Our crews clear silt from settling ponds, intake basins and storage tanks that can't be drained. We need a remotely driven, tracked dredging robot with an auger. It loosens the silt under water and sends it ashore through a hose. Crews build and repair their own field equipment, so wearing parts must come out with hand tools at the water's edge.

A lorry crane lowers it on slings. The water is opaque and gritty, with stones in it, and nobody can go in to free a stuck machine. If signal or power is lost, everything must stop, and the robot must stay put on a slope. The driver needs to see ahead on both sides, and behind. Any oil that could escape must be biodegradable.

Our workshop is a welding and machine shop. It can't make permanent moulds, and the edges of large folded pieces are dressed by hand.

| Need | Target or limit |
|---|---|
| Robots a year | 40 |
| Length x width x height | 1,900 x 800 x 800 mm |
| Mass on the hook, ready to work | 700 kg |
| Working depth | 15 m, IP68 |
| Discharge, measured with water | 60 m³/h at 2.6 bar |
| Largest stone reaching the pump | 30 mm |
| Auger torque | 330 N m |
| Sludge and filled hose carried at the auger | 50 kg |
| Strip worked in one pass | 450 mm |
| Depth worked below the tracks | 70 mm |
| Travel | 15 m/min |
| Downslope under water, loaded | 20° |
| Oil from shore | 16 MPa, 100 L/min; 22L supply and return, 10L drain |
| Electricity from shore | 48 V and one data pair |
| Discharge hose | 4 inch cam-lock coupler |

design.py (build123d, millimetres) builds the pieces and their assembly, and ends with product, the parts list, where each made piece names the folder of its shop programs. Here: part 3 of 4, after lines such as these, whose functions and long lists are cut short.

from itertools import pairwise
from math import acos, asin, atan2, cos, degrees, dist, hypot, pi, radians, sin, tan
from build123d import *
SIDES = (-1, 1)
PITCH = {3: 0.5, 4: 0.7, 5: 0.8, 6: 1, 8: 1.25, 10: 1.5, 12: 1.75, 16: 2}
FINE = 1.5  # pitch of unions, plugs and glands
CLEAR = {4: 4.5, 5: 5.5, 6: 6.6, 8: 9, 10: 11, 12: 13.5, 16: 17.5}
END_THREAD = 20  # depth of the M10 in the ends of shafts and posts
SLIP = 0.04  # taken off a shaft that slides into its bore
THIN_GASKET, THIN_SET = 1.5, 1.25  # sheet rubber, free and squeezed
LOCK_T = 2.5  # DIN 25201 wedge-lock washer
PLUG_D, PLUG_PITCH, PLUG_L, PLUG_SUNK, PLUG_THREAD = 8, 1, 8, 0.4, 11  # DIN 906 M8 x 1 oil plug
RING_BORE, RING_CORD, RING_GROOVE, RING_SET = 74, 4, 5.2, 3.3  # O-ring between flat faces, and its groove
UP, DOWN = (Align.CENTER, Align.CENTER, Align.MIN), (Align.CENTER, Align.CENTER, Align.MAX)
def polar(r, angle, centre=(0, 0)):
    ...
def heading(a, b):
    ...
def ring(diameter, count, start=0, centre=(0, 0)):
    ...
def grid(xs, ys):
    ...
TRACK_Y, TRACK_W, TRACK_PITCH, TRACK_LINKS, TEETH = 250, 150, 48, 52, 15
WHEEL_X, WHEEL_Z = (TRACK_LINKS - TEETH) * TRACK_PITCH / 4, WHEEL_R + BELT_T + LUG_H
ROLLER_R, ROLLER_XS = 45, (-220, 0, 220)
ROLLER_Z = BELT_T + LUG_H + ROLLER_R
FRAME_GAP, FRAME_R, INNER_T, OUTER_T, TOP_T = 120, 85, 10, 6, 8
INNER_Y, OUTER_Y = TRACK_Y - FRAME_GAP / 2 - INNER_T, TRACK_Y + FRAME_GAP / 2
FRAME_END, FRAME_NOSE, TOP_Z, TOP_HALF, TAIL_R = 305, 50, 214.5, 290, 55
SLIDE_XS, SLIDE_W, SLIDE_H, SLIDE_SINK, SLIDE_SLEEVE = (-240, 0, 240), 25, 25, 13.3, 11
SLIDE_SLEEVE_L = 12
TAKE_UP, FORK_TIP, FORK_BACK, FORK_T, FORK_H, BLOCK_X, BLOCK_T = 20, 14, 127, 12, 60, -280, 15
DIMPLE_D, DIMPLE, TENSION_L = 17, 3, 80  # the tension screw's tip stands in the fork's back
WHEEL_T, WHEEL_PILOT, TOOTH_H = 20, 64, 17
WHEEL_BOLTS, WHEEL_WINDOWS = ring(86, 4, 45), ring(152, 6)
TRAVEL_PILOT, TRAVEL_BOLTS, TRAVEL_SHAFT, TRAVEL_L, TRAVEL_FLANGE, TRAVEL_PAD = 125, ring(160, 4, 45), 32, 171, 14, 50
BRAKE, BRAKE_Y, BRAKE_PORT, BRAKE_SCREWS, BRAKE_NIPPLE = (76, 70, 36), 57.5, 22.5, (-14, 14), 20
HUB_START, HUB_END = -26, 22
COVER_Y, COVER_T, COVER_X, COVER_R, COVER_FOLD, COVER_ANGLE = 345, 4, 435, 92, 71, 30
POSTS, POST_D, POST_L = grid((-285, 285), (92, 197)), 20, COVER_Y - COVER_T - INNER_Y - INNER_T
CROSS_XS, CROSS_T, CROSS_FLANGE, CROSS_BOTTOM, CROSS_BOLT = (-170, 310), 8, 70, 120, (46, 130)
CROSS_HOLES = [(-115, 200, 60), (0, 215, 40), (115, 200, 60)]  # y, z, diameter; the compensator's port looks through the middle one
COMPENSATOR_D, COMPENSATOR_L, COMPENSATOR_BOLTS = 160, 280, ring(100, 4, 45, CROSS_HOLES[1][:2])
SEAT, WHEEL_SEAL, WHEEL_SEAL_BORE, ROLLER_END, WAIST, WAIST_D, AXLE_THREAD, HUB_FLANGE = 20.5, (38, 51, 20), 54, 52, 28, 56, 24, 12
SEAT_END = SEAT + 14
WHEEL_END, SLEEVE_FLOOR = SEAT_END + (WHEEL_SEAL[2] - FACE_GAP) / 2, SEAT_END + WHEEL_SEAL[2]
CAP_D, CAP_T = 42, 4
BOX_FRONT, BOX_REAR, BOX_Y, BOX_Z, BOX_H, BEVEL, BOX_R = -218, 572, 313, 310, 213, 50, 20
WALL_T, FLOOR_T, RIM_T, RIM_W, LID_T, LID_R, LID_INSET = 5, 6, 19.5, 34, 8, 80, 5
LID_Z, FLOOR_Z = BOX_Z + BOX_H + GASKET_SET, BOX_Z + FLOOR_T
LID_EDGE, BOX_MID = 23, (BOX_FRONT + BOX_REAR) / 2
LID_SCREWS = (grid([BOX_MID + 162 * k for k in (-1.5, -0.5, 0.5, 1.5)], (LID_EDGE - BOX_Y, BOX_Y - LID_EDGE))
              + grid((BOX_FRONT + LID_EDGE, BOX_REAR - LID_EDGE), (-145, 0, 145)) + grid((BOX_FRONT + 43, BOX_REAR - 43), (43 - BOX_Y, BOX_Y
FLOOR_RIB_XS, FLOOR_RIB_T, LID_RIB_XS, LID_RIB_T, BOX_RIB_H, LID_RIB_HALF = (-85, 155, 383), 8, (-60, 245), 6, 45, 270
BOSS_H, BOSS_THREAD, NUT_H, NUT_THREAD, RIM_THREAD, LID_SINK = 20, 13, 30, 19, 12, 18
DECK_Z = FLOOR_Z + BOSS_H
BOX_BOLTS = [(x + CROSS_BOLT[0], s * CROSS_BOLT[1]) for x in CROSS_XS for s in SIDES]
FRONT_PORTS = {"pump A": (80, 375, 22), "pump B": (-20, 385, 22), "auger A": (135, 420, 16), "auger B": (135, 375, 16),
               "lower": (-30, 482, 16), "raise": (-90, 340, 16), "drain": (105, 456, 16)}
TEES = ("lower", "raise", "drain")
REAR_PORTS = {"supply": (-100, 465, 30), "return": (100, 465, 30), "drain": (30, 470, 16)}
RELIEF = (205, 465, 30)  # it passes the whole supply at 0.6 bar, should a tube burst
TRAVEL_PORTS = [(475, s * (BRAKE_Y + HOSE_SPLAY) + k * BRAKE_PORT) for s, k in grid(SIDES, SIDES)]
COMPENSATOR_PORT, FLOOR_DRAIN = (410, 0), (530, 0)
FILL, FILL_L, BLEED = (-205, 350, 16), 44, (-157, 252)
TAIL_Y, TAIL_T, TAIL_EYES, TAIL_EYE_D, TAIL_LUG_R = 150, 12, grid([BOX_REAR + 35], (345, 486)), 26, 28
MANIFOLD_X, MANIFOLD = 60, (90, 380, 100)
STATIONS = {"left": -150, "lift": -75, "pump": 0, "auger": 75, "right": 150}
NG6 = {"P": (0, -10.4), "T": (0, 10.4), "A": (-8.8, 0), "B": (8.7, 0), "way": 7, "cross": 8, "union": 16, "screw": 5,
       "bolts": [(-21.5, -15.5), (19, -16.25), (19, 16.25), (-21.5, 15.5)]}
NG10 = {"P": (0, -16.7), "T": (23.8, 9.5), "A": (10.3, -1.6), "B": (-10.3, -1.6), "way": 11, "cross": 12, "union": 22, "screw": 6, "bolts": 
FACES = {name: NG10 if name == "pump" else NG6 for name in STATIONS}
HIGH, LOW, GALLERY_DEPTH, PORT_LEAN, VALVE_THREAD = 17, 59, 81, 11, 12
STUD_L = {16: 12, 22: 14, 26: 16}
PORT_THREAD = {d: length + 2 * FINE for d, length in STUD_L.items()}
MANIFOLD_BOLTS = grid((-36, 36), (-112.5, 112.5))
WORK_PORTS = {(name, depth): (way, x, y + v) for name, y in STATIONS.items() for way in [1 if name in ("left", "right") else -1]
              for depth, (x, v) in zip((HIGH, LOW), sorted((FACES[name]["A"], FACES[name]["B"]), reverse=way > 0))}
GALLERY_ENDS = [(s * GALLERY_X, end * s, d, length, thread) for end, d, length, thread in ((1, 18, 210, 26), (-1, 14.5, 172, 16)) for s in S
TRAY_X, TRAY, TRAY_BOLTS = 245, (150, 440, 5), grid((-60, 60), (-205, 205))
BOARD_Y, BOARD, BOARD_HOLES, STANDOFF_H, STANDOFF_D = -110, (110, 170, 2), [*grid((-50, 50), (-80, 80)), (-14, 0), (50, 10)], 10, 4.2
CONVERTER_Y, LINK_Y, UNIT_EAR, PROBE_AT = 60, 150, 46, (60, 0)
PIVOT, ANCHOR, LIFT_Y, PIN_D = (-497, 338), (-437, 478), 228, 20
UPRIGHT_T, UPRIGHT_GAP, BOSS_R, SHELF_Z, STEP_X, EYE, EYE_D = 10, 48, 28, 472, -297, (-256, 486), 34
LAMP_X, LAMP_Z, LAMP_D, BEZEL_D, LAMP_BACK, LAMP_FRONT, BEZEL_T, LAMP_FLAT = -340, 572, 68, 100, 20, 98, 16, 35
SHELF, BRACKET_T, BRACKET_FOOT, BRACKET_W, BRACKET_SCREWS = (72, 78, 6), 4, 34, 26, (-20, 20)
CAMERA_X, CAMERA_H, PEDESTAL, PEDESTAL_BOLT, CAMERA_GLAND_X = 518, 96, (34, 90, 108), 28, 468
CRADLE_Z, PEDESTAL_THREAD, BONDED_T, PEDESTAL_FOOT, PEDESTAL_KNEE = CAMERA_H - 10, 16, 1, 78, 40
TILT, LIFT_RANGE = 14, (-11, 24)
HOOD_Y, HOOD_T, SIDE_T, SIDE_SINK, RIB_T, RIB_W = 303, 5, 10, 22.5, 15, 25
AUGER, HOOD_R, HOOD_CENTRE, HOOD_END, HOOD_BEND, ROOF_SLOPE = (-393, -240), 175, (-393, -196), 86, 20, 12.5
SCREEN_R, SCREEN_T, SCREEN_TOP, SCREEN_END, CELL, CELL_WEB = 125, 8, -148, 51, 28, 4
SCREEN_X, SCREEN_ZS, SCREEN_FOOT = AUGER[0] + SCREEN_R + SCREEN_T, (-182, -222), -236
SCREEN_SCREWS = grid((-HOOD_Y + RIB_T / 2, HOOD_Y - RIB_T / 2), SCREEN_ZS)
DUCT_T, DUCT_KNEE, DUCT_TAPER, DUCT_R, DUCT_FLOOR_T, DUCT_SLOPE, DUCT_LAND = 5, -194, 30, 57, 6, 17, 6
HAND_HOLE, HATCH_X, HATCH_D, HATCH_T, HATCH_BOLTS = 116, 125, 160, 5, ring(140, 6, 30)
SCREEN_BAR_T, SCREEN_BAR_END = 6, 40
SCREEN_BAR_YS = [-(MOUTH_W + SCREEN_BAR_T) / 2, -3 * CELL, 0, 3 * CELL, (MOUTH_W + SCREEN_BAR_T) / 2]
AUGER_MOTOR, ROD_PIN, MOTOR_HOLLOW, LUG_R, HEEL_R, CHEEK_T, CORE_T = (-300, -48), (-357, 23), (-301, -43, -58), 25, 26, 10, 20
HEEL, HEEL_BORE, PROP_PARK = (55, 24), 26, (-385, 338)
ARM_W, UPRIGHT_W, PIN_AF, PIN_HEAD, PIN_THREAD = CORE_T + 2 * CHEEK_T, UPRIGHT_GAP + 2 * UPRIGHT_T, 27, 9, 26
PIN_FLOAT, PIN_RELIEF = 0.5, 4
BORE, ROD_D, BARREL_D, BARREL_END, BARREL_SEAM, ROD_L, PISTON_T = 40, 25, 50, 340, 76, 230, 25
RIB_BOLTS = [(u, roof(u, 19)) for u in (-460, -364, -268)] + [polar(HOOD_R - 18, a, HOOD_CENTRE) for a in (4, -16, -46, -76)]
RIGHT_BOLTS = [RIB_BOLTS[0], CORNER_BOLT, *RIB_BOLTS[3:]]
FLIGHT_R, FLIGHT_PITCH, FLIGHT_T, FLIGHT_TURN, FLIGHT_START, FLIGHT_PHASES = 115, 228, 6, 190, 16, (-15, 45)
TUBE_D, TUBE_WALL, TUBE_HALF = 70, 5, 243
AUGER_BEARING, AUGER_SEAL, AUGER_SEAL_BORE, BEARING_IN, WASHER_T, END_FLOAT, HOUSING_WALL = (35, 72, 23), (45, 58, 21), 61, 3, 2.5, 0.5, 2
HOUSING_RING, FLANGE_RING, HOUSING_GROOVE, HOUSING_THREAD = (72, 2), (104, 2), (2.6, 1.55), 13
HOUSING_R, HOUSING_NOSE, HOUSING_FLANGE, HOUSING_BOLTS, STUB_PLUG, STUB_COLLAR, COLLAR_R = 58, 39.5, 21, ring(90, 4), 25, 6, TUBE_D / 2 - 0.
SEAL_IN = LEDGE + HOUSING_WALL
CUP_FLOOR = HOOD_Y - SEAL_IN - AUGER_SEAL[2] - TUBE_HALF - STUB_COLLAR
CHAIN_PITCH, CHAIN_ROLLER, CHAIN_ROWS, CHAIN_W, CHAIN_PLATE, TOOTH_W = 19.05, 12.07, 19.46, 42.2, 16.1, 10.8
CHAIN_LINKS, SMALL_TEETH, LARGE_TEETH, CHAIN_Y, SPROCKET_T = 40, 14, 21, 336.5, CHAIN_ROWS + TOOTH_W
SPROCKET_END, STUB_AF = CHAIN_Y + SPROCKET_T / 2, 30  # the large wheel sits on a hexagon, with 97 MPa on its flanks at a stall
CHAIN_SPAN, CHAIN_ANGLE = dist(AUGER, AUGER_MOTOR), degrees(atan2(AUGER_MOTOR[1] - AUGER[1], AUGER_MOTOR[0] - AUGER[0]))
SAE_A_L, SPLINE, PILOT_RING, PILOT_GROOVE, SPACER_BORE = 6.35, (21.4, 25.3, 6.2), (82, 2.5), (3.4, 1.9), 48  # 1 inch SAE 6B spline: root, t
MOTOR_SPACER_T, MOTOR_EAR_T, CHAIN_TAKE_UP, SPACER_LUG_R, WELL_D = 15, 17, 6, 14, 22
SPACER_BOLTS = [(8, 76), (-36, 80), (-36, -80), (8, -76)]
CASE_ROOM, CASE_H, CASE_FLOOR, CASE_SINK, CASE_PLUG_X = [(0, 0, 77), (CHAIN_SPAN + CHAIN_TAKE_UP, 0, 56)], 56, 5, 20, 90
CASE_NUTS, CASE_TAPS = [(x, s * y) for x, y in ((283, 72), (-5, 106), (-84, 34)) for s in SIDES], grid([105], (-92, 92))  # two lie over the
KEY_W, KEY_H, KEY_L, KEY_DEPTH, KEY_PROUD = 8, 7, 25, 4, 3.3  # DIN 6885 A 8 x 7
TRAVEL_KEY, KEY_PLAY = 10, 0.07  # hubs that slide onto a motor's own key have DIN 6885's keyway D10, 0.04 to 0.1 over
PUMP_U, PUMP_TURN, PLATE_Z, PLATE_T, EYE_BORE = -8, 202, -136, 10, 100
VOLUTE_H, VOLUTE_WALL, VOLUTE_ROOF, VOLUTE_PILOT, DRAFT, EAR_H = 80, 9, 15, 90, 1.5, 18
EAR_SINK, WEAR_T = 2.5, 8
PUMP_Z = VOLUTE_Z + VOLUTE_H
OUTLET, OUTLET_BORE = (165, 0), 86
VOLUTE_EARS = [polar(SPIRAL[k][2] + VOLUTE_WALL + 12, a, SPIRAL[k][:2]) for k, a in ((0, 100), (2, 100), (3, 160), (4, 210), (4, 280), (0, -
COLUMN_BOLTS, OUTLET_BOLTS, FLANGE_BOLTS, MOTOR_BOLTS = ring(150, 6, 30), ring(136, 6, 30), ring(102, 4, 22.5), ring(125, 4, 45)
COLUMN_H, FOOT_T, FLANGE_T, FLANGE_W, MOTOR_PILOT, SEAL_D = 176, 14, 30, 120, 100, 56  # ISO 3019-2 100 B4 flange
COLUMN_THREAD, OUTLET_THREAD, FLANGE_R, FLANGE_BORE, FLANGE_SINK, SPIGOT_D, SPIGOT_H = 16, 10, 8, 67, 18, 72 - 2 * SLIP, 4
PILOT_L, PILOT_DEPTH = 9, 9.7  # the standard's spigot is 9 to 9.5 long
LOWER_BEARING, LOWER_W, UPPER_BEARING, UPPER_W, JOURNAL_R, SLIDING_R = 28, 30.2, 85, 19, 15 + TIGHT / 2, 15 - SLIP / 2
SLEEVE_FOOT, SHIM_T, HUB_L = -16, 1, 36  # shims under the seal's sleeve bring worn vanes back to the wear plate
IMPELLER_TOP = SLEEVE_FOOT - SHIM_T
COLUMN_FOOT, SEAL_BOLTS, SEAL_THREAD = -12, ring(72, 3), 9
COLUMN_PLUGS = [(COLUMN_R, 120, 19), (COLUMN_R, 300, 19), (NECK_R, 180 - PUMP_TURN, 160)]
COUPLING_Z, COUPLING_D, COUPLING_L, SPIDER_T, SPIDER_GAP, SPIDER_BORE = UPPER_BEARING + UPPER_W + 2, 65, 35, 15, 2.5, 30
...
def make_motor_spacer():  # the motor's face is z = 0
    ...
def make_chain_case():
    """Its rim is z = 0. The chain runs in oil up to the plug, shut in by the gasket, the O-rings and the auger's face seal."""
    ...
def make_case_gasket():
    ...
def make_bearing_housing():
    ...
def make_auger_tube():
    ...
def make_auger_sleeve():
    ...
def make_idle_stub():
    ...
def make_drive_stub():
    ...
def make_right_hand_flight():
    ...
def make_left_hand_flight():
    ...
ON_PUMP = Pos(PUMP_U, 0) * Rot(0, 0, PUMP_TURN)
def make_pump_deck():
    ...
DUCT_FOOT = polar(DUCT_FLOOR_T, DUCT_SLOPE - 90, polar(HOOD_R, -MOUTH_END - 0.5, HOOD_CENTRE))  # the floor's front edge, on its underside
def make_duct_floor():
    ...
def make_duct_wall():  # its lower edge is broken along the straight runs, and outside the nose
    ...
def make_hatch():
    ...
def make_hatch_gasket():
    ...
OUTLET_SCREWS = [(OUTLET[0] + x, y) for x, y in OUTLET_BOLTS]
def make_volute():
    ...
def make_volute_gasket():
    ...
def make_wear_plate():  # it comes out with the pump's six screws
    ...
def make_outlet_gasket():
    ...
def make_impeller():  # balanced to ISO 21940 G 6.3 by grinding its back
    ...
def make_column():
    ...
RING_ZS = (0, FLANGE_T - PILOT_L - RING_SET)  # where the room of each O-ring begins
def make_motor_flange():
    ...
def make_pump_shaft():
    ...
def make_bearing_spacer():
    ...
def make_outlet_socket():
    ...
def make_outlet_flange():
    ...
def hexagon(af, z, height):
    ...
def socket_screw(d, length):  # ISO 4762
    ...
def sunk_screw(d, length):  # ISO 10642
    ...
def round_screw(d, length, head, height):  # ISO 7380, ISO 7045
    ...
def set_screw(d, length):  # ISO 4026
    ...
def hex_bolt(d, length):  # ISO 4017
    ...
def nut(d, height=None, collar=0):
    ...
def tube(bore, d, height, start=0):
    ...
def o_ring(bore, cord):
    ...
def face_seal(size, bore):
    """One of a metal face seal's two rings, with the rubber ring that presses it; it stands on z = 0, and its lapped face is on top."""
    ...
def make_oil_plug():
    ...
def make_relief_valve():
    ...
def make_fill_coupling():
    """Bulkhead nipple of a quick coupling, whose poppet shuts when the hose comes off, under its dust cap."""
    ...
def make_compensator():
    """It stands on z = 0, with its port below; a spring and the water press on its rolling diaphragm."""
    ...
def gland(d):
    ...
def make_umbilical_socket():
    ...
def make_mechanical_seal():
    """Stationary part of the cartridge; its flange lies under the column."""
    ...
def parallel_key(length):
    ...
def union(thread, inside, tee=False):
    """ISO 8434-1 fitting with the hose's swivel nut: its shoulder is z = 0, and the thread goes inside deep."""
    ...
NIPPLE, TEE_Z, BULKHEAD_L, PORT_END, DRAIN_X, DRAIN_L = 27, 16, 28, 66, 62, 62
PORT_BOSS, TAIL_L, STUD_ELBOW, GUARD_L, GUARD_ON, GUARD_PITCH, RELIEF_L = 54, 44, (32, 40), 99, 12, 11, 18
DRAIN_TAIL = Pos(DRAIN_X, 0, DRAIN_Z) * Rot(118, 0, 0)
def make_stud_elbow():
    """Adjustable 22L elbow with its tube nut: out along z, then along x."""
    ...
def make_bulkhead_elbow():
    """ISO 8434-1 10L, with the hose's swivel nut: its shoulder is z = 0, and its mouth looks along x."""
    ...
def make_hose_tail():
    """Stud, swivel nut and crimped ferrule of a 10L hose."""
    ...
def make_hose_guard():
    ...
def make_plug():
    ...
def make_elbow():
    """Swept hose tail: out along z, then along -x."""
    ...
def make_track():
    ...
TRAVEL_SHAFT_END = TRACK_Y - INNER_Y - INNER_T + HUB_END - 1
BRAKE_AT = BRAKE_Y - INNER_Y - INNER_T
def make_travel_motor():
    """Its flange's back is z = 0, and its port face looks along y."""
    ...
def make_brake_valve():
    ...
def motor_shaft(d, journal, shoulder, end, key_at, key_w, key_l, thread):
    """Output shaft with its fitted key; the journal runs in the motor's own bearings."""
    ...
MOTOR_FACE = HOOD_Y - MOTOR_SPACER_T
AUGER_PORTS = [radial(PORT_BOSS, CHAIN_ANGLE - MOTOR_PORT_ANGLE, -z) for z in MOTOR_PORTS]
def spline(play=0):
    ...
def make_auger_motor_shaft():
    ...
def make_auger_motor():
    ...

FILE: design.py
def make_pump_motor():
    """Its flange's face is z = 0."""
    with BuildPart() as piece:
        with BuildSketch():
            RectangleRounded(FLANGE_W - 6, FLANGE_W - 6, 10)
        extrude(amount=14)
        with Locations(*MOTOR_BOLTS):
            Hole(CLEAR[10] / 2)
        revolve(half_section([(0, -PILOT_L), (MOTOR_PILOT / 2 - SLIP, -PILOT_L, 1), (MOTOR_PILOT / 2 - SLIP, 14), (47, 14), (47, 106), (45, 107), (48, 109), (48, 150, 3), (0, 150)]), Axis.Z)
        add(bar((0, 0, -PILOT_L), (0, 0, 40.5), 29.1), mode=Mode.SUBTRACT)
        with BuildSketch(Plane.XY.offset(PUMP_MOTOR_H)):
            RectangleRounded(50, 2 * PORT_HALF, 5)
        extrude(amount=2 * (PORT_Z - PUMP_MOTOR_H))
        add([bar((42, 0, 96), (42, 0, 160), 22), Pos(0, 0, DRAIN_Z) * Rot(0, 90, 0) * hexagon(17, 45, 26), DRAIN_TAIL * bar((0, 0, 0), (0, 0, DRAIN_L), 15)])
        add(radial(47, 25, 98) * hexagon(9, -2, 4))  # the case's bleed plug
        for s in SIDES:
            add(bar((0, s * PORT_HALF, PORT_Z), (0, s * (PORT_HALF - PORT_THREAD[22]), PORT_Z), 22), mode=Mode.SUBTRACT)
    return piece.part


def pitch_radius(teeth):
    return CHAIN_PITCH / 2 / sin(pi / teeth)


CHAIN_WHEELS = [(0, 0, pitch_radius(LARGE_TEETH)), (CHAIN_SPAN, 0, pitch_radius(SMALL_TEETH))]


def chain_sprocket(teeth, bore):
    """A plate wheel with two rows of teeth, about z = 0."""
    r = pitch_radius(teeth)
    with BuildPart() as piece:
        with BuildSketch():
            Circle(r + 4.5)
            with PolarLocations(0, teeth):
                add(rounded([(r + 6, -8.8), (r + 6, 8.8), (r - CHAIN_ROLLER / 2, 5, 5), (r - CHAIN_ROLLER / 2, -5, 5)]), mode=Mode.SUBTRACT)
        extrude(amount=SPROCKET_T / 2, both=True)
        add(tube(2 * r - CHAIN_PLATE - 3, 3 * r, CHAIN_ROWS - TOOTH_W, (TOOTH_W - CHAIN_ROWS) / 2), mode=Mode.SUBTRACT)
        extrude(bore, amount=SPROCKET_T, both=True, mode=Mode.SUBTRACT)
    return piece.part


def make_chain():
    """Three lines of side plates, and between them the rollers, which rest on the tips of the teeth as a thin band"""
    plates, between = wrapped(CHAIN_WHEELS, CHAIN_PLATE / 2) - wrapped(CHAIN_WHEELS, -CHAIN_PLATE / 2), TOOTH_W + 1
    with BuildPart() as piece:
        extrude(plates, amount=CHAIN_W / 2, both=True)
        for s in SIDES:
            extrude(Pos(0, 0, s * CHAIN_ROWS / 2) * (plates - (wrapped(CHAIN_WHEELS, CHAIN_ROLLER / 2) - wrapped(CHAIN_WHEELS, 4.5))), amount=between / 2, both=True, mode=Mode.SUBTRACT)
    return piece.part


JAW, JAW_ROOT, JAWS = 27, 18, 4  # degrees that a jaw takes, and its inner radius


def sectors(middles, angle, reach):
    return [rounded([(0, 0), *[polar(reach, a + s * angle / 2) for s in SIDES]]) for a in middles]


def make_coupling():
    """One of the two hubs, with its jaws on top and the thread for its set screw opposite the keyway."""
    with BuildPart() as piece:
        Cylinder(COUPLING_D / 2, COUPLING_L + SPIDER_GAP + SPIDER_T, align=UP)
        with BuildSketch(Plane.XY.offset(COUPLING_L)):
            add(sectors([(k + 0.75) * 360 / JAWS for k in range(JAWS)], 360 / JAWS - JAW, COUPLING_D))
            Circle(JAW_ROOT)
        extrude(amount=COUPLING_L, mode=Mode.SUBTRACT)
        extrude(keyed_bore(25, KEY_W + KEY_PLAY), amount=COUPLING_L, mode=Mode.SUBTRACT)
        add(bar((0, 0, COUPLING_L / 2), (-COUPLING_D, 0, COUPLING_L / 2), 8), mode=Mode.SUBTRACT)
    return piece.part


def make_coupling_spider():
    with BuildPart() as piece:
        with BuildSketch():
            add(sectors([k * 180 / JAWS for k in range(2 * JAWS)], 180 / JAWS - JAW, COUPLING_D))
            Circle(JAW_ROOT)
            Circle(COUPLING_D / 2, mode=Mode.INTERSECT)
            Circle(SPIDER_BORE / 2, mode=Mode.SUBTRACT)
        extrude(amount=SPIDER_T)
        with Locations(*[(x, y, SPIDER_T / 2) for x, y in ring(0.8 * COUPLING_D, 2 * JAWS)]):
            Cylinder(2, SPIDER_T + 2 * SPIDER_GAP)
    return piece.part


STROKE_AT = [dist(ANCHOR, polar(hypot(*ROD_PIN), heading((0, 0), ROD_PIN) - TILT + a, PIVOT)) for a in (LIFT_RANGE[0], 0, LIFT_RANGE[1])]
CYLINDER_PORTS, CYLINDER_PORT_Y = (125, 290), 36


def make_barrel():
    """Along +x from its eye."""
    first, last = STROKE_AT[0] - ROD_L - PISTON_T - 0.3, STROKE_AT[2] - ROD_L + 0.3
    seam = [(BARREL_SEAM + 1.5 * k, BARREL_D / 2 - (k == 0)) for k in (-1, 0, 1)]  # between the tube and its end cap
    with BuildPart() as piece:
        revolve(rounded(chamfered([(12, 0), (12, 14), (32, 16), (32, BARREL_D / 2, 3), *seam, (BARREL_END - 26, BARREL_D / 2), (BARREL_END - 26, 26), (BARREL_END, 26, 4),
                                   (BARREL_END, ROD_D / 2 + 0.05), (last, ROD_D / 2 + 0.05), (last, BORE / 2), (first, BORE / 2), (first, 0)])), Axis.X)
        Cylinder(18, UPRIGHT_GAP - 1)
        Hole(PIN_D / 2)
        add([part for x in CYLINDER_PORTS for part in (Pos(x, 0) * hexagon(19, 22, 23), bar((x, 0, CYLINDER_PORT_Y), (x - 22, 0, CYLINDER_PORT_Y), 15))])
        add([Pos(BARREL_END - 13, 0) * Rot(90 * s, 0, 0) * hexagon(14, 24, 9) for s in SIDES])
    return piece.part

def make_rod():
    """Along -x from its eye."""
    with BuildPart() as piece:
        revolve(rounded([(-14, 0), (-14, 9), (-30, 9), (-32, ROD_D / 2), (-ROD_L, ROD_D / 2), (-ROD_L, BORE / 2 - 0.05), (-ROD_L - PISTON_T, BORE / 2 - 0.05), (-ROD_L - PISTON_T, 0)]), Axis.X)
        Cylinder(21, CORE_T - 1)
        Hole(PIN_D / 2)
    return piece.part


def make_lamp():
    """It looks along +z; its trunnions lie on x."""
    r, back = LAMP_D / 2, LAMP_FRONT - BEZEL_T
    with BuildPart() as piece:
        revolve(half_section([(0, -LAMP_BACK), (r, -LAMP_BACK, 2), (r, back), (BEZEL_D / 2, back, 1.5), (BEZEL_D / 2, LAMP_FRONT, 2), (r, LAMP_FRONT, 4), (r, back + 2), (0, back + 2)]), Axis.Z)
        add([bar((-LAMP_FLAT, 0, 0), (LAMP_FLAT, 0, 0), 18), bar((0, -22, -LAMP_BACK - 8), (0, -22, 0), 11)])
        with Locations(*[facing((s * LAMP_FLAT, 0, 0), (s, 0, 0)) for s in SIDES]):
            add(tapped(6, 12), mode=Mode.SUBTRACT)
    return piece.part


def make_lamp_lens():
    with BuildPart() as piece:
        Cylinder(LAMP_D / 2, 7, align=UP)
        with Locations((0, 0, 7)), PolarLocations(17, 3, 90):
            Cone(12, 8, 3, align=UP)
    return piece.part


VALVE_H, VALVE_SEAT, COIL_X, PLUG_H = 48, 42, 66, 74


def make_valve():
    with BuildPart() as piece:
        Box(68, 46, VALVE_H, align=UP)
        add(bar((-100, 0, 25), (100, 0, 25), 42))
        with Locations(*[(s * COIL_X, 0, 40) for s in SIDES]):
            Box(28, 28, PLUG_H - 40, align=UP)
        with Locations(*[(x, y, VALVE_H) for x, y in NG6["bolts"]]):
            CounterBoreHole(CLEAR[5] / 2, 4.75, VALVE_H - VALVE_SEAT)
    return piece.part


PUMP_VALVE, PUMP_VALVE_SEAT, PUMP_PLUG = (102, 70, 76), 30, 144


def make_pump_valve():
    """Its coil lies toward +x, and the spring cap of its pressure compensator toward -x."""
    with BuildPart() as piece:
        Box(*PUMP_VALVE, align=UP)
        add(Pos(-PUMP_VALVE[0] / 2, 0, PUMP_VALVE[2] / 2) * Rot(0, -90, 0) * hexagon(36, 0, 32))
        add(bar((0, 0, PUMP_VALVE[2] / 2), (PUMP_PLUG - 14, 0, PUMP_VALVE[2] / 2), 64))
        with Locations((PUMP_PLUG, 0, PUMP_VALVE[2] / 2)):
            Box(28, 28, 28)
        with Locations(*[(x, y, PUMP_VALVE[2]) for x, y in NG10["bolts"]]):
            CounterBoreHole(CLEAR[6] / 2, 5.5, PUMP_VALVE[2] - PUMP_VALVE_SEAT)
    return piece.part


def flanged_unit(height):
    with BuildPart() as piece:
        Box(2 * UNIT_EAR + 14, 24, 3, align=UP)
        Box(2 * UNIT_EAR - 16, 70, height, align=UP)
        with Locations(*grid((-UNIT_EAR, UNIT_EAR), [0])):
            Hole(CLEAR[4] / 2)
    return piece.part


def make_leak_probe():
    with BuildPart() as piece:
        with Locations((11, 0, 0)):
            Box(38, 16, 3, align=UP)
        with Locations((24, 0, 10)):
            Box(12, 16, BOSS_H + TRAY[2] + 9, align=DOWN)
        Hole(CLEAR[4] / 2)
    return piece.part


# ======== Places

HEAD = Pos(PIVOT[0], 0, PIVOT[1]) * Rot(0, TILT, 0)
DUCT_FLOOR = HEAD * Pos(DUCT_FOOT[0], 0, DUCT_FOOT[1]) * Rot(0, -DUCT_SLOPE, 0)
HATCH = DUCT_FLOOR * Pos(HATCH_X, 0) * Rot(180, 0, 0)
PUMP = HEAD * ON_PUMP * Pos(0, 0, PUMP_Z)
PUMP_MOTOR = PUMP * Pos(0, 0, COLUMN_H + FLANGE_T)
FLIP, UPRIGHT = Rot(180, 0, 0), Rot(90, 0, 0)
ATHWART = Rot(0, 0, 90) * UPRIGHT
CHAIN_TURN = Rot(0, 0, -CHAIN_ANGLE)
BLOCK_TOP = DECK_Z + MANIFOLD[2]
TRAY_AT = Pos(TRAY_X, 0, DECK_Z)
FLOOR_UNION, FLOOR_ELBOWS = Pos(*COMPENSATOR_PORT, BOX_Z) * FLIP, [Pos(x, y, BOX_Z) * FLIP for x, y in TRAVEL_PORTS]
ROD_AT = polar(hypot(*ROD_PIN), heading((0, 0), ROD_PIN) - TILT, PIVOT)
CYLINDER_TURN = Rot(0, -heading(ANCHOR, ROD_AT), 0)
LAMPS = [Pos(LAMP_X, s * LIFT_Y, LAMP_Z) * Rot(0, -90, 0) * Rot(0, 0, -90) for s in SIDES] + [Pos(CAMERA_X, 0, LID_Z + LID_T + CAMERA_H) * Rot(0, 90, 0) * Rot(0, 0, 90)]
WHEELS = [(s, x, z) for s in SIDES for x, z in [(-WHEEL_X, WHEEL_Z), *[(x, ROLLER_Z) for x in ROLLER_XS]]]


def flat(side, y, t):
    """A plate drawn in side view, from y to y + t out from the middle."""
    return Pos(0, y + t if side > 0 else -y, 0) * UPRIGHT


def outward(side, y, at=(0, 0)):
    return Pos(at[0], side * y, at[1]) * Rot(-90 * side, 0, 0)


def inward(side, y, at=(0, 0)):
    return outward(-side, -y, at)


def wheel(side, x, z):
    return outward(side, TRACK_Y, (x, z))


def through_wall(x, y, z):
    return Pos(x, y, z) * Rot(0, 90 if x > BOX_MID else -90, 0)


def bulkheads(thread, tees=False):
    ports = [(name, x, *port) for x, ports in ((BOX_FRONT, FRONT_PORTS), (BOX_REAR, REAR_PORTS)) for name, port in ports.items()]
    walls = [through_wall(x, y, z) for name, x, y, z, d in ports if d == thread and (name in TEES and x == BOX_FRONT) == tees]
    return walls + ([FLOOR_UNION] if thread == 16 and not tees else [])


def work_port(name, depth):
    way, _, y = WORK_PORTS[name, depth]
    return Pos(MANIFOLD_X + way * MANIFOLD[0] / 2, y, BLOCK_TOP - depth) * Rot(0, 90 * way, 0)


def adapters(thread):
    return [work_port(name, depth) for name, depth in WORK_PORTS if FACES[name]["union"] == thread]


def gallery_ends(thread):
    return [outward(s, MANIFOLD[1] / 2, (MANIFOLD_X + x, BLOCK_TOP - GALLERY_DEPTH)) * Rot(0, 0, -90 * s) for x, s, _, _, d in GALLERY_ENDS if d == thread]


def cylinder_at(side, at):
    return Pos(at[0], side * LIFT_Y, at[1]) * CYLINDER_TURN * Rot(90 * side, 0, 0)


def flight_at(side, k):
    """The k-th flight out from the middle; both hands sweep toward it."""
    turn = 90 + TILT - FLIGHT_PHASES[side > 0] + k * FLIGHT_TURN
    return HEAD * outward(side, FLIGHT_START + k * FLIGHT_PITCH * FLIGHT_TURN / 360, AUGER) * Rot(0, 0, -side * turn)


def lock_nut_at(place):
    return place * Pos(0, 0, -(FLOOR_T if abs(place.position.Z - BOX_Z) < 1 else WALL_T)) * FLIP


if __name__ == "__main__":
    m4x8, m5x50, m6x10, m6x20 = socket_screw(4, 8), socket_screw(5, 50), socket_screw(6, 10), socket_screw(6, 20)
    m8x16, m8x20, m8x25, m8x60, m8x110 = (socket_screw(8, length) for length in (16, 20, 25, 60, 110))
    m10x25, m10x30, m12x30 = socket_screw(10, 25), socket_screw(10, 30), socket_screw(12, 30)
    sunk8, sunk10, button10, pan3 = sunk_screw(8, 20), sunk_screw(10, 25), round_screw(10, 20, 17.5, 5.5), round_screw(3, 6, 5.6, 2.4)
    inner_6204, outer_6204 = tube(20, 28.6, 14), tube(29.2, 47, 14)
    copies = lambda piece, places: [place * piece for place in places]
    stack = lambda z, turn=Pos(): [wheel(*w) * end * Pos(0, 0, z) * turn for w in WHEELS for end in (Pos(), FLIP)]
    axle_ends = [p for s, x, z in WHEELS for p in (outward(s, OUTER_Y + OUTER_T, (x, z)), inward(s, INNER_Y, (x, z)))]
    housings = [HEAD * inward(s, HOOD_Y, AUGER) * Rot(0, 0, 45 - 45 * s) for s in SIDES]
    compensator = Pos(CROSS_XS[1], *CROSS_HOLES[1][:2]) * Rot(0, -90, 0)
    brakes = [Pos(WHEEL_X, s * BRAKE_Y, WHEEL_Z + TRAVEL_PAD) for s in SIDES]
    relief, fill = (through_wall(BOX_REAR, y, z) for y, z, _ in (RELIEF, FILL))
    couplings = [PUMP * Pos(0, 0, COUPLING_Z), PUMP * Pos(0, 0, COUPLING_Z + 2 * COUPLING_L + 2 * SPIDER_GAP + SPIDER_T) * FLIP]
    pins = [outward(s, LIFT_Y + UPRIGHT_W / 2, at) for s in SIDES for at in (PIVOT, ANCHOR)]
    prop_pins = [outward(s, LIFT_Y + UPRIGHT_W / 2, PROP_PARK) for s in SIDES]
    rod_pins = [outward(-1, ARM_W / 2 - s * LIFT_Y, ROD_AT) for s in SIDES]
    pin_ends = [p * Pos(0, 0, -grip - PIN_FLOAT) * FLIP for ps, grip in ((pins, UPRIGHT_W), (rod_pins, ARM_W), (prop_pins, UPRIGHT_W)) for p in ps]
    chain_wheels = [HEAD * outward(1, CHAIN_Y, at) * CHAIN_TURN for at in (AUGER, AUGER_MOTOR)]
    caps = ([wheel(s, WHEEL_X, WHEEL_Z) * Pos(0, 0, HUB_END) for s in SIDES] + [p * Pos(0, 0, SPROCKET_T / 2) for p in chain_wheels]
            + [PUMP * Pos(0, 0, IMPELLER_TOP - HUB_L) * FLIP])
    travel = [outward(s, INNER_Y + INNER_T, (WHEEL_X, WHEEL_Z)) for s in SIDES]
    auger_motor = HEAD * outward(1, MOTOR_FACE, AUGER_MOTOR) * CHAIN_TURN
    spacer_screws = [auger_motor * Pos(x, y, MOTOR_SPACER_T + SIDE_T) for x, y in SPACER_BOLTS]
    hose_tails = [auger_motor * p for p in AUGER_PORTS]
    grooves = [PUMP * Pos(0, 0, COLUMN_H + z) for z in RING_ZS] + [auger_motor * Pos(0, 0, MOTOR_SPACER_T - RING_SET)]
    stubs = [HEAD * outward(s, TUBE_HALF, AUGER) * CHAIN_TURN for s in SIDES]
    case = HEAD * outward(1, HOOD_Y + SIDE_T, AUGER) * CHAIN_TURN
    screen = HEAD * Pos(SCREEN_X - SCREEN_T, 0, 0) * Rot(0, -90, 0) * Rot(0, 0, -90)
    brackets = [Pos(LAMP_X, s * LIFT_Y, SHELF_Z + SHELF[2]) * Rot(0, 0, 90 * way) * UPRIGHT for s in SIDES for way in SIDES]
    valves = {name: Pos(MANIFOLD_X, y, BLOCK_TOP) for name, y in STATIONS.items()}
    elbows = [PUMP_MOTOR * outward(s, PORT_HALF, (0, PORT_Z)) * Rot(0, 0, -90 * s) for s in SIDES]
    tails = [p * Pos(-ELBOW_R - ELBOW_DOWN, 0, ELBOW_OUT + ELBOW_R) * Rot(0, -90, 0) for p in elbows]
    plugs = ([wheel(*w) * (ROLLER_PLUG if w[2] == ROLLER_Z else IDLER_PLUG) for w in WHEELS] + [p * HOUSING_PLUG for p in housings]
             + [case * Pos(0, 0, THIN_SET) * CASE_PLUG] + [PUMP * radial(*at) for at in COLUMN_PLUGS])
    tension = [Pos(-WHEEL_X + FORK_BACK - DIMPLE, s * TRACK_Y, WHEEL_Z) * Rot(0, 90, 0) for s in SIDES]

    assembly = Compound(children=[
        *copies(make_inner_plate(), [flat(s, INNER_Y, INNER_T) for s in SIDES]),  # Inner plate
        *copies(make_outer_plate(), [flat(s, OUTER_Y, OUTER_T) for s in SIDES]),  # Outer plate
        *copies(make_top_plate(), [Pos(0, s * TRACK_Y, TOP_Z) for s in SIDES]),  # Top plate
        *copies(make_tension_block(), [Pos(BLOCK_X, s * TRACK_Y, WHEEL_Z) * Rot(0, 90, 0) for s in SIDES]),  # Tension block
        *copies(make_cross_member(), [Pos(x, 0, 0) * UPRIGHT for x in CROSS_XS]),  # Cross member
        compensator * make_compensator(),  # Compensator-1
        *copies(m8x20, [Pos(CROSS_XS[1] + CROSS_T, *at) * Rot(0, 90, 0) for at in COMPENSATOR_BOLTS]),  # Compensator screw
        *copies(make_slide(), [Pos(0, s * TRACK_Y, TOP_Z + TOP_T) for s in SIDES]),  # Slide
        *copies(tube(8.4, SLIDE_SLEEVE - 0.1, SLIDE_SLEEVE_L), [Pos(x, s * TRACK_Y, TOP_Z + TOP_T) for s in SIDES for x in SLIDE_XS]),  # Slide sleeve
        *copies(m8x20, [Pos(x, s * TRACK_Y, TOP_Z + TOP_T + SLIDE_SLEEVE_L) for s in SIDES for x in SLIDE_XS]),  # Slide screw
        *copies(make_axle(), [wheel(*w) for w in WHEELS]),  # Axle
        *copies(inner_6204, stack(SEAT)),  # Wheel bearing inner
        *copies(outer_6204, stack(SEAT)),  # Wheel bearing outer
        *copies(tube(20, 25, WHEEL_SEAL[2]), stack(SEAT_END)),  # Wheel spacer
        *copies(face_seal(WHEEL_SEAL, WHEEL_SEAL_BORE), stack(SEAT_END) + stack(SLEEVE_FLOOR, FLIP)),  # Wheel seal
        *copies(make_seal_sleeve(), stack(0)),  # Seal sleeve
        *copies(make_roller(), [wheel(*w) for w in WHEELS if w[2] == ROLLER_Z]),  # Roller
        *copies(make_idler_hub(), [wheel(s, -WHEEL_X, WHEEL_Z) for s in SIDES]),  # Idler hub
        *copies(make_idler_disc(), [wheel(s, -WHEEL_X, WHEEL_Z) * Pos(0, 0, -WHEEL_T / 2) for s in SIDES]),  # Idler disc
        *copies(m10x25, [p * Pos(0, 0, CAP_T) for p in axle_ends]),  # Axle screw
        *copies(make_fork(), [Pos(-WHEEL_X, s * TRACK_Y, WHEEL_Z) for s in SIDES]),  # Fork
        *copies(hex_bolt(16, TENSION_L), [p * Pos(0, 0, TENSION_L) for p in tension]),  # Tension screw
        *copies(nut(16), [Pos(BLOCK_X + BLOCK_T, s * TRACK_Y, WHEEL_Z) * Rot(0, 90, 0) for s in SIDES]),  # Tension nut
        *copies(make_travel_motor(), [p * Rot(0, 0, 90 + 90 * s) for p, s in zip(travel, SIDES)]),  # Travel motor
        *copies(motor_shaft(TRAVEL_SHAFT, -31.5, TRAVEL_SHAFT_END - HUB_END + HUB_START + 1, TRAVEL_SHAFT_END, 57.5, TRAVEL_KEY, 45, True), travel),  # Travel motor shaft
        *copies(socket_screw(12, 25), [p * Pos(x, y, TRAVEL_FLANGE) for p in travel for x, y in TRAVEL_BOLTS]),  # Travel motor screw
        *copies(make_brake_valve(), brakes),  # Brake valve
        *copies(socket_screw(10, 50), [p * Pos(x, 0, BRAKE[2]) for p in brakes for x in BRAKE_SCREWS]),  # Brake valve screw
        *copies(make_sprocket_hub(), [wheel(s, WHEEL_X, WHEEL_Z) for s in SIDES]),  # Sprocket hub
        *copies(make_sprocket(), [Pos(WHEEL_X, 0, WHEEL_Z) * flat(s, TRACK_Y - WHEEL_T / 2, WHEEL_T) for s in SIDES]),  # Sprocket
        *copies(m10x30, [wheel(s, x, WHEEL_Z) * Pos(*at, WHEEL_T / 2) for x in (WHEEL_X, -WHEEL_X) for s in SIDES for at in WHEEL_BOLTS]),  # Wheel screw
        *copies(make_end_cap(), caps + axle_ends),  # End cap
        *copies(tube(10.7, 16.6, LOCK_T), [p * Pos(0, 0, CAP_T) for p in caps]),  # Lock washer
        *copies(button10, [p * Pos(0, 0, CAP_T + LOCK_T) for p in caps]),  # End screw
        *copies(make_track(), [Pos(0, s * TRACK_Y, WHEEL_Z) * UPRIGHT for s in SIDES]),  # Track
        *copies(make_track_cover(), [Pos(0, s * COVER_Y, WHEEL_Z) * Rot(0, 0, 90 * s) * UPRIGHT for s in SIDES]),  # Track cover
        *copies(make_cover_post(), [outward(s, INNER_Y + INNER_T, at) for s in SIDES for at in POSTS]),  # Cover post
        *copies(m10x25, [inward(s, INNER_Y, at) for s in SIDES for at in POSTS]),  # Cover screw

        Pos(0, 0, BOX_Z) * make_floor(),  # Floor-1
        *copies(make_floor_rib(), [Pos(x - FLOOR_RIB_T / 2, 0, FLOOR_Z) * ATHWART for x in FLOOR_RIB_XS]),  # Floor rib
        Pos(0, 0, BOX_Z) * make_left_wall(),  # Left wall-1
        Pos(0, 0, BOX_Z) * make_right_wall(),  # Right wall-1
        Pos(0, 0, BOX_Z + BOX_H - RIM_T) * make_rim(),  # Rim-1
        *copies(make_tail_lug(), [flat(s, TAIL_Y, TAIL_T) for s in SIDES]),  # Tail lug
        *copies(make_floor_nut(), [Pos(x, y, FLOOR_Z) for x, y in BOX_BOLTS]),  # Floor nut
        *copies(m12x30, [Pos(x, y, BOX_Z - CROSS_T) * FLIP for x, y in BOX_BOLTS]),  # Box screw
        *copies(make_boss(), [Pos(x + u, v, FLOOR_Z) for x, holes in ((MANIFOLD_X, MANIFOLD_BOLTS), (TRAY_X, TRAY_BOLTS)) for u, v in holes]),  # Boss
        Pos(0, 0, BOX_Z + BOX_H) * make_lid_gasket(),  # Lid gasket-1
        Pos(0, 0, LID_Z) * make_lid(),  # Lid-1
        *copies(make_lid_rib(), [Pos(x - LID_RIB_T / 2, 0, LID_Z) * ATHWART for x in LID_RIB_XS]),  # Lid rib
        *copies(sunk8, [Pos(x, y, LID_Z + LID_T) for x, y in LID_SCREWS]),  # Lid screw
        *copies(make_upright(), [flat(s, y, UPRIGHT_T) for s in SIDES for y in (LIFT_Y - UPRIGHT_W / 2, LIFT_Y + UPRIGHT_GAP / 2)]),  # Upright
        *copies(make_lamp_shelf(), [Pos(LAMP_X, s * LIFT_Y, SHELF_Z) for s in SIDES]),  # Lamp shelf
        *copies(make_lamp_bracket(), brackets),  # Lamp bracket
        *copies(m6x10, [Pos(LAMP_X + x, s * LIFT_Y + y, SHELF_Z + SHELF[2] + BRACKET_T) for s in SIDES for x, y in SHELF_SCREWS]),  # Bracket screw
        *copies(make_lamp(), LAMPS),  # Camera lamp
        *copies(make_lamp_lens(), [p * Pos(0, 0, LAMP_FRONT - BEZEL_T + 2) for p in LAMPS]),  # Camera lamp lens
        *copies(round_screw(6, 12, 10.5, 3.3), [p * Rot(0, 90 * s, 0) * Pos(0, 0, LAMP_FLAT + BRACKET_T) for p in LAMPS[:2] for s in SIDES]),  # Lamp screw
        *copies(m6x20, [LAMPS[2] * Rot(0, 90 * s, 0) * Pos(0, 0, PEDESTAL[1] / 2) for s in SIDES]),  # Camera screw
        Pos(CAMERA_X, 0, LID_Z + LID_T) * ATHWART * make_pedestal(),  # Pedestal-1
        *copies(tube(8.1, 14, BONDED_T), [Pos(CAMERA_X, s * PEDESTAL_BOLT, LID_Z) * FLIP for s in SIDES]),  # Bonded seal
        *copies(m8x20, [Pos(CAMERA_X, s * PEDESTAL_BOLT, LID_Z - BONDED_T) * FLIP for s in SIDES]),  # Pedestal screw
        Pos(CAMERA_GLAND_X, 0, LID_Z + LID_T) * gland(12),  # Lid gland-1
        *copies(gland(16), [through_wall(*at) for at in GLANDS[:2]]),  # Wall gland
        through_wall(*GLANDS[2]) * make_umbilical_socket(),  # Umbilical socket-1
        relief * make_relief_valve(),  # Relief valve-1
        fill * make_fill_coupling(),  # Fill coupling-1
        Pos(*BLEED, LID_Z + LID_T - PLUG_SUNK) * make_oil_plug(),  # Bleed plug-1
        Pos(*FLOOR_DRAIN, BOX_Z) * FLIP * make_plug(),  # Drain plug-1
        *copies(union(16, BULKHEAD_L), bulkheads(16)),  # Small bulkhead
        *copies(union(16, BULKHEAD_L, True), bulkheads(16, True)),  # Bulkhead tee
        *copies(make_bulkhead_elbow(), FLOOR_ELBOWS),  # Bulkhead elbow
        *copies(union(22, BULKHEAD_L), bulkheads(22)),  # Large bulkhead
        *copies(union(30, BULKHEAD_L), bulkheads(30)),  # Main bulkhead
        *copies(nut(16, 8), map(lock_nut_at, [fill, *bulkheads(16), *bulkheads(16, True), *FLOOR_ELBOWS])),  # Small lock nut
        *copies(nut(22, 8), map(lock_nut_at, bulkheads(22))),  # Large lock nut
        *copies(nut(30, 8), map(lock_nut_at, [*bulkheads(30), relief])),  # Main lock nut
        Pos(MANIFOLD_X, 0, DECK_Z) * make_manifold(),  # Manifold-1
        *copies(m8x110, [Pos(MANIFOLD_X + x, y, BLOCK_TOP) for x, y in MANIFOLD_BOLTS]),  # Manifold screw
        *copies(union(16, STUD_L[16]), adapters(16)),  # Small adapter
        *copies(union(22, STUD_L[22]), adapters(22)),  # Large adapter
        *copies(make_stud_elbow(), gallery_ends(26)),  # Gallery elbow
        *copies(make_plug(), gallery_ends(16)),  # Gallery plug
        *copies(make_valve(), [valves["left"], valves["right"]]),  # Valve
        valves["lift"] * make_valve(),  # Lift valve-1
        valves["auger"] * make_valve(),  # Auger valve-1
        valves["pump"] * make_pump_valve(),  # Pump valve-1
        *copies(m5x50, [p * Pos(x, y, VALVE_SEAT) for name, p in valves.items() if name != "pump" for x, y in NG6["bolts"]]),  # Valve screw
        *copies(socket_screw(6, 40), [valves["pump"] * Pos(x, y, PUMP_VALVE_SEAT) for x, y in NG10["bolts"]]),  # Pump valve screw
        TRAY_AT * make_tray(),  # Tray-1
        *copies(m8x16, [TRAY_AT * Pos(x, y, TRAY[2]) for x, y in TRAY_BOLTS]),  # Tray screw
        *copies(tube(3, STANDOFF_D, STANDOFF_H), [TRAY_AT * Pos(x, y) for x, y in STANDOFFS]),  # Standoff
        TRAY_AT * Pos(0, BOARD_Y, STANDOFF_H) * make_driver_board(),  # Driver board-1
        *copies(pan3, [TRAY_AT * Pos(x, y, STANDOFF_H + BOARD[2]) for x, y in STANDOFFS]),  # Board screw
        TRAY_AT * Pos(0, CONVERTER_Y, TRAY[2]) * flanged_unit(30),  # Converter-1
        TRAY_AT * Pos(0, LINK_Y, TRAY[2]) * flanged_unit(24),  # Video link-1
        TRAY_AT * Pos(*PROBE_AT, TRAY[2]) * make_leak_probe(),  # Leak probe-1
        *copies(m4x8, [TRAY_AT * Pos(x, y, TRAY[2] + 3) for x, y in [*UNIT_SCREWS, PROBE_AT]]),  # Unit screw

        *copies(make_long_pin(), pins + prop_pins),  # Long pin
        *copies(make_short_pin(), rod_pins),  # Short pin
        *copies(tube(17, 30, 3), pin_ends),  # Pin washer
        *copies(nut(16, collar=4.8), [p * Pos(0, 0, 3) for p in pin_ends]),  # Pin nut
        *copies(make_barrel(), [cylinder_at(s, ANCHOR) for s in SIDES]),  # Cylinder barrel
        *copies(make_rod(), [cylinder_at(s, ROD_AT) for s in SIDES]),  # Cylinder rod
        *copies(make_arm_cheek(), [HEAD * flat(s, y, CHEEK_T) for s in SIDES for y in (LIFT_Y - ARM_W / 2, LIFT_Y + CORE_T / 2)]),  # Arm cheek
        *copies(make_arm_core(), [HEAD * flat(s, LIFT_Y - CORE_T / 2, CORE_T) for s in SIDES]),  # Arm core
        *copies(make_bush(), [p for s in SIDES for p in (inward(s, LIFT_Y - ARM_W / 2, PIVOT), outward(s, LIFT_Y + ARM_W / 2, PIVOT))]),  # Bush
        HEAD * UPRIGHT * make_hood(),  # Hood-1
        *copies(make_hood_rib(), [HEAD * flat(s, HOOD_Y - RIB_T, RIB_T) for s in SIDES]),  # Hood rib
        HEAD * Pos(0, 0, PLATE_Z) * make_pump_deck(),  # Pump deck-1
        DUCT_FLOOR * make_duct_floor(),  # Duct floor-1
        HEAD * make_duct_wall(),  # Duct wall-1
        HATCH * make_hatch_gasket(),  # Hatch gasket-1
        HATCH * Pos(0, 0, THIN_SET) * make_hatch(),  # Hatch-1
        *copies(socket_screw(6, 12), [HATCH * Pos(x, y, THIN_SET + HATCH_T) for x, y in HATCH_BOLTS]),  # Hatch screw
        *copies(make_screen_bar(), [HEAD * flat(1, y - SCREEN_BAR_T / 2, SCREEN_BAR_T) for y in SCREEN_BAR_YS]),  # Screen bar
        HEAD * UPRIGHT * make_screen(),  # Screen-1
        *copies(socket_screw(6, 16), [screen * Pos(y, z) for y, z in SCREEN_SCREWS]),  # Screen screw
        HEAD * flat(-1, HOOD_Y, SIDE_T) * make_left_side_plate(),  # Left side plate-1
        HEAD * flat(1, HOOD_Y, SIDE_T) * make_right_side_plate(),  # Right side plate-1
        *copies(m10x25, [HEAD * outward(-1, HOOD_Y + SIDE_T, at) for at in RIB_BOLTS]),  # Side screw
        *copies(sunk10, [HEAD * outward(1, HOOD_Y + SIDE_T, at) for at in RIGHT_BOLTS]),  # Sunk side screw
        *copies(make_bearing_housing(), housings),  # Bearing housing
        *copies(socket_screw(10, 20), [HEAD * outward(-1, HOOD_Y + SIDE_T, at) for at in AUGER_BOLTS]),  # Housing screw
        *copies(sunk_screw(10, 20), [HEAD * outward(1, HOOD_Y + SIDE_T, at) for at in AUGER_BOLTS]),  # Sunk housing screw
        housings[0] * Pos(0, 0, HOUSING_GROOVE[1] / 2) * o_ring(*HOUSING_RING),  # Housing ring-1
        housings[1] * Pos(0, 0, HOUSING_GROOVE[1] / 2) * o_ring(*FLANGE_RING),  # Flange ring-1
        *copies(tube(56, 71.9, WASHER_T), [p * Pos(0, 0, BEARING_IN - WASHER_T) for p in housings]),  # Bearing washer
        *copies(tube(AUGER_BEARING[0], 52, AUGER_BEARING[2]), [p * Pos(0, 0, BEARING_IN) for p in housings]),  # Auger bearing inner
        *copies(tube(52.6, *AUGER_BEARING[1:]), [p * Pos(0, 0, BEARING_IN) for p in housings]),  # Auger bearing outer

        *copies(face_seal(AUGER_SEAL, AUGER_SEAL_BORE), [p * Pos(0, 0, SEAL_IN) for p in housings] + [p * Pos(0, 0, STUB_COLLAR + CUP_FLOOR) for p in stubs]),  # Auger seal
        HEAD * outward(1, 0, AUGER) * make_auger_tube(),  # Auger tube-1
        stubs[0] * make_idle_stub(),  # Idle stub-1
        stubs[1] * make_drive_stub(),  # Drive stub-1
        *copies(make_auger_sleeve(), [p * Pos(0, 0, STUB_COLLAR) for p in stubs]),  # Auger sleeve
        *copies(make_right_hand_flight(), [flight_at(-1, k) for k in range(2)]),  # Right-hand flight
        *copies(make_left_hand_flight(), [flight_at(1, k) for k in range(2)]),  # Left-hand flight
        auger_motor * make_motor_spacer(),  # Motor spacer-1
        auger_motor * make_auger_motor(),  # Auger motor-1
        auger_motor * make_auger_motor_shaft(),  # Auger motor shaft-1
        auger_motor * Pos(0, 0, PILOT_GROOVE[1] / 2) * o_ring(*PILOT_RING),  # Pilot ring-1
        *copies(m12x30, [auger_motor * Pos(*at, -MOTOR_EAR_T) * FLIP for at in MOTOR_EARS]),  # Auger motor screw
        *copies(tube(10.5, 20, 2), spacer_screws),  # Auger motor washer
        *copies(m10x25, [p * Pos(0, 0, 2) for p in spacer_screws]),  # Spacer screw
        *copies(make_hose_tail(), hose_tails),  # Hose tail
        chain_wheels[0] * chain_sprocket(LARGE_TEETH, rounded(ring(STUB_AF / cos(radians(30)), 6))),  # Large chain wheel-1
        chain_wheels[1] * chain_sprocket(SMALL_TEETH, spline()),  # Small chain wheel-1
        chain_wheels[0] * make_chain(),  # Chain-1
        case * make_case_gasket(),  # Case gasket-1
        case * Pos(0, 0, THIN_SET) * make_chain_case(),  # Chain case-1
        *copies(m8x60, [case * Pos(x, y, THIN_SET + CASE_H - CASE_SINK) for x, y in CASE_NUTS]),  # Case screw
        *copies(socket_screw(8, 45), [case * Pos(x, y, THIN_SET + CASE_H - CASE_SINK) for x, y in CASE_TAPS]),  # Short case screw
        *copies(nut(8, collar=2.4), [HEAD * inward(1, HOOD_Y, at) for at in on_case(CASE_NUTS)]),  # Case nut
        *copies(make_oil_plug(), [p * Pos(0, 0, -PLUG_SUNK) for p in plugs]),  # Oil plug

        PUMP * Pos(0, 0, -VOLUTE_H - THIN_SET - WEAR_T) * make_wear_plate(),  # Wear plate-1
        PUMP * Pos(0, 0, -VOLUTE_H - THIN_SET) * make_volute_gasket(),  # Volute gasket-1
        PUMP * Pos(0, 0, -VOLUTE_H) * make_volute(),  # Volute-1
        *copies(socket_screw(10, 35), [PUMP * Pos(x, y, EAR_H - EAR_SINK - VOLUTE_H) for x, y in VOLUTE_EARS]),  # Volute screw
        PUMP * make_column(),  # Column-1
        *copies(m8x25, [PUMP * Pos(x, y, FOOT_T) for x, y in COLUMN_BOLTS]),  # Column screw
        PUMP * make_pump_shaft(),  # Pump shaft-1
        PUMP * tube(30, 46, LOWER_W, LOWER_BEARING),  # Thrust bearing inner-1
        PUMP * tube(46.6, 72, LOWER_W, LOWER_BEARING),  # Thrust bearing outer-1
        PUMP * tube(30, 44.6, UPPER_W, UPPER_BEARING),  # Shaft bearing inner-1
        PUMP * tube(45.2, 72, UPPER_W, UPPER_BEARING),  # Shaft bearing outer-1
        *copies(parallel_key(KEY_L), [PUMP * Pos(12.5 - KEY_DEPTH, 0, z) for z in SHAFT_KEYS]),  # Pump key
        PUMP * Pos(0, 0, COLUMN_FOOT) * make_mechanical_seal(),  # Mechanical seal-1
        *copies(sunk_screw(4, 10), [PUMP * Pos(x, y, COLUMN_FOOT - 3) * FLIP for x, y in SEAL_BOLTS]),  # Seal screw
        PUMP * tube(30.05, 38, LOWER_BEARING - SLEEVE_FOOT, SLEEVE_FOOT),  # Mechanical seal sleeve-1
        PUMP * tube(25, 35, SHIM_T, IMPELLER_TOP),  # Impeller shim-1
        PUMP * Pos(0, 0, IMPELLER_TOP) * make_impeller(),  # Impeller-1
        PUMP * Pos(0, 0, UPPER_BEARING + UPPER_W) * make_bearing_spacer(),  # Bearing spacer-1
        *copies(make_coupling(), couplings),  # Coupling
        PUMP * Pos(0, 0, COUPLING_Z + COUPLING_L + SPIDER_GAP) * make_coupling_spider(),  # Coupling spider-1
        *copies(set_screw(8, 10), [p * radial(SHAFT_R + 10, 180, COUPLING_L / 2) for p in couplings]),  # Set screw
        PUMP * Pos(0, 0, COLUMN_H) * make_motor_flange(),  # Motor flange-1
        *copies(o_ring(RING_BORE, RING_CORD), [p * Pos(0, 0, RING_SET / 2) for p in grooves]),  # O-ring
        *copies(m8x25, [PUMP_MOTOR * Pos(x, y, -FLANGE_SINK) for x, y in FLANGE_BOLTS]),  # Flange screw
        PUMP_MOTOR * make_pump_motor(),  # Pump motor-1
        PUMP_MOTOR * FLIP * motor_shaft(25, -40, PILOT_L + 1, 45, 25, KEY_W, 28, False),  # Pump motor shaft-1
        *copies(m10x30, [PUMP_MOTOR * Pos(x, y, 14) for x, y in MOTOR_BOLTS]),  # Pump motor screw
        *copies(make_elbow(), elbows),  # Hose elbow
        *copies(make_hose_guard(), [p * Pos(0, 0, -GUARD_ON) for p in tails]),  # Hose guard
        PUMP * Pos(*OUTLET) * make_outlet_gasket(),  # Outlet gasket-1
        PUMP * Pos(*OUTLET, THIN_SET) * make_outlet_socket(),  # Outlet socket-1
        PUMP * Pos(*OUTLET) * make_outlet_flange(),  # Outlet flange-1
        *copies(m6x20, [PUMP * Pos(x, y, CLAMP_T - CLAMP_SINK) for x, y in OUTLET_SCREWS]),  # Outlet screw
    ])

    STEEL, STRONG, C45, ALLOY, STAINLESS, ALUMINIUM = "mild steel S235", "structural steel S355", "steel C45", "alloy steel 42CrMo4", "stainless steel 304", "aluminium 6061-T6"
    YELLOW, BLACK = "#f6c91e paint", "black paint"
    MADE = {
        (STRONG, BLACK): ["Inner plate", "Outer plate", "Top plate", "Cross member", "Tension block", "Fork", "Auger tube", "Idle stub", "Right-hand flight", "Left-hand flight"],
        (ALLOY, BLACK): ["Drive stub", "Impeller"],
        (C45, BLACK): ["Roller", "Idler hub", "Idler disc", "Sprocket hub", "Sprocket"],
        (C45, "zinc steel"): ["Axle", "Bearing spacer"],
        (ALLOY, "blackened steel"): ["Long pin", "Short pin"],  # black zinc flake on tempered bar
        (STAINLESS, "stainless steel"): ["Seal sleeve", "Auger sleeve", "End cap", "Outlet flange"],
        ("stainless steel 420", "stainless steel"): ["Pump shaft"],
        (STEEL, YELLOW): ["Track cover", "Cover post", "Rim", "Floor nut", "Boss", "Lamp shelf", "Lamp bracket", "Hood rib",
                          "Duct floor", "Duct wall", "Hatch", "Column", "Motor flange", "Outlet socket"],
        (STRONG, YELLOW): ["Floor", "Floor rib", "Left wall", "Right wall", "Lid", "Lid rib", "Upright", "Arm cheek", "Arm core", "Hood", "Pump deck", "Left side plate",
                           "Right side plate", "Motor spacer", "Bearing housing", "Screen bar", "Tail lug"],
        ("wear steel 450 HB", YELLOW): ["Wear plate"],
        (STRONG, "#9a4a35 paint"): ["Screen"],
        ("cast iron", YELLOW): ["Volute"],
        (ALUMINIUM, YELLOW): ["Chain case"],
        (ALUMINIUM, BLACK): ["Pedestal"],
        (ALUMINIUM, "aluminium"): ["Manifold"],
        ("aluminium 5052-H32", "aluminium"): ["Tray"],
        ("phosphor bronze", "bronze"): ["Bush"],
        ("HDPE", "black plastic"): ["Slide"],
        ("rubber NBR", "black rubber"): ["Lid gasket", "Case gasket", "Volute gasket", "Outlet gasket", "Hatch gasket"],
        ("FR4", "green plastic"): ["Driver board"],
    }
    pieces = {name: {"folder": name.lower().replace(" ", "_").replace("-", "_"), "material": material, "finish": finish}
              for (material, finish), names in MADE.items() for name in names}
    pieces["Outlet socket"]["inside"] = "dark grey paint"
    STANDARD = {
        "ISO4762 M4x8": ["Unit screw"], "ISO4762 M5x50": ["Valve screw"], "ISO4762 M6x10": ["Bracket screw"], "ISO4762 M6x12": ["Hatch screw"], "ISO4762 M6x16": ["Screen screw"],
        "ISO4762 M6x20": ["Camera screw", "Outlet screw"], "ISO4762 M6x40": ["Pump valve screw"],
        "ISO4762 M8x16": ["Tray screw"], "ISO4762 M8x20": ["Slide screw", "Pedestal screw", "Compensator screw"], "ISO4762 M8x25": ["Column screw", "Flange screw"],
        "ISO4762 M8x45": ["Short case screw"], "ISO4762 M8x60": ["Case screw"], "ISO4762 M8x110": ["Manifold screw"], "ISO4762 M10x20": ["Housing screw"],
        "ISO4762 M10x25": ["Axle screw", "Cover screw", "Side screw", "Spacer screw"], "ISO4762 M10x30": ["Wheel screw", "Pump motor screw"],
        "ISO4762 M10x35": ["Volute screw"], "ISO4762 M10x50": ["Brake valve screw"], "ISO4762 M12x25": ["Travel motor screw"], "ISO4762 M12x30": ["Box screw", "Auger motor screw"],
        "ISO7089 M10": ["Auger motor washer"], "ISO10642 M8x20": ["Lid screw"], "ISO10642 M10x20": ["Sunk housing screw"],
        "ISO10642 M4x10": ["Seal screw"], "ISO10642 M10x25": ["Sunk side screw"], "ISO7380 M10x20": ["End screw"], "ISO7380 M6x12": ["Lamp screw"], "ISO7045 M3x6": ["Board screw"],
        "ISO4026 M8x10": ["Set screw"], f"ISO4017 M16x{TENSION_L}": ["Tension screw"], "ISO4032 M16": ["Tension nut"], "ISO7040 M8": ["Case nut"], "ISO7040 M16": ["Pin nut"],
        "ISO7089 M16": ["Pin washer"], "ISO4035 M16x1.5": ["Small lock nut"], "STANDOFF M3x10": ["Standoff"], "GLAND M12": ["Lid gland"], "GLAND M16": ["Wall gland"],
        "BEARING 6204": ["Wheel bearing inner", "Wheel bearing outer"],
        **{f"ORING {bore}x{cord}": [name] for name, (bore, cord) in (("O-ring", (RING_BORE, RING_CORD)), ("Housing ring", HOUSING_RING),
                                                                        ("Flange ring", FLANGE_RING), ("Pilot ring", PILOT_RING))},
    }
    pieces |= {name: {"bought": size} for size, names in STANDARD.items() for name in names}
    for name in ("Side screw", "Housing screw", "Lid screw", "Case nut", "Pin nut", "Pin washer", "Bracket screw", "Camera screw", "Screen screw"):
        pieces[name]["finish"] = "blackened steel"  # black zinc flake

    def thread(male, d, start, end, pitch=None):
        return {"male": male, "d": d, "pitch": pitch or PITCH[d], "from": list(start), "to": list(end)}

    def buy(names, sold_as, finish, grams, material="steel", threads=()):
        for name, look, mass, made_of in zip(*[v if isinstance(v, tuple) else (v,) * 2 for v in (names, finish, grams, material)]):
            pieces[name] = {"bought": sold_as, "finish": look, "grams": mass, "material": made_of}
        for name, listed in dict(threads).items():
            pieces[name]["threads"] = listed

    pieces["Tension block"]["threads"] = [thread(False, 16, (0, 0, 0), (0, 0, BLOCK_T))]
    for name, grip in (("Long pin", UPRIGHT_W), ("Short pin", ARM_W)):
        pieces[name]["threads"] = [thread(True, 16, (0, 0, -grip - PIN_FLOAT - PIN_RELIEF), (0, 0, -grip - PIN_FLOAT - PIN_THREAD))]
    stud = lambda d, length: [thread(True, d, (0, 0, 0), (0, 0, -length), FINE)]
    shaft_end = lambda z: [thread(False, 10, (0, 0, z), (0, 0, z - END_THREAD))]
    buy("Track", f"rubber track {TRACK_W} x {TRACK_PITCH} x {TRACK_LINKS}, steel cords and links", "#1c1c1c rubber", 12000, "rubber NR")
    buy(("Travel motor", "Travel motor shaft"), "submersible orbital wheel motor 315 ml/rev 16 MPa, shaft 32, with port face", (BLACK, "stainless steel"), (11900, 900),
        ("cast iron", "stainless steel 420"), threads={"Travel motor shaft": shaft_end(TRAVEL_SHAFT_END),
                                                       "Travel motor": [thread(False, 10, (x, TRAVEL_PAD, BRAKE_AT), (x, TRAVEL_PAD - END_THREAD, BRAKE_AT)) for x in BRAKE_SCREWS]})
    buy("Brake valve", "flanged double overcentre brake valve 25 MPa with two unions 10L", BLACK, 1300)
    buy("Compensator", "rolling-diaphragm oil compensator 4 L, 0.2 bar, with union 10L", "black plastic", 3500, "acetal (POM)",
        {"Compensator": [thread(False, 8, (*at, 0), (*at, COLUMN_THREAD)) for at in [(y - CROSS_HOLES[1][0], z - CROSS_HOLES[1][1]) for y, z in COMPENSATOR_BOLTS]]})
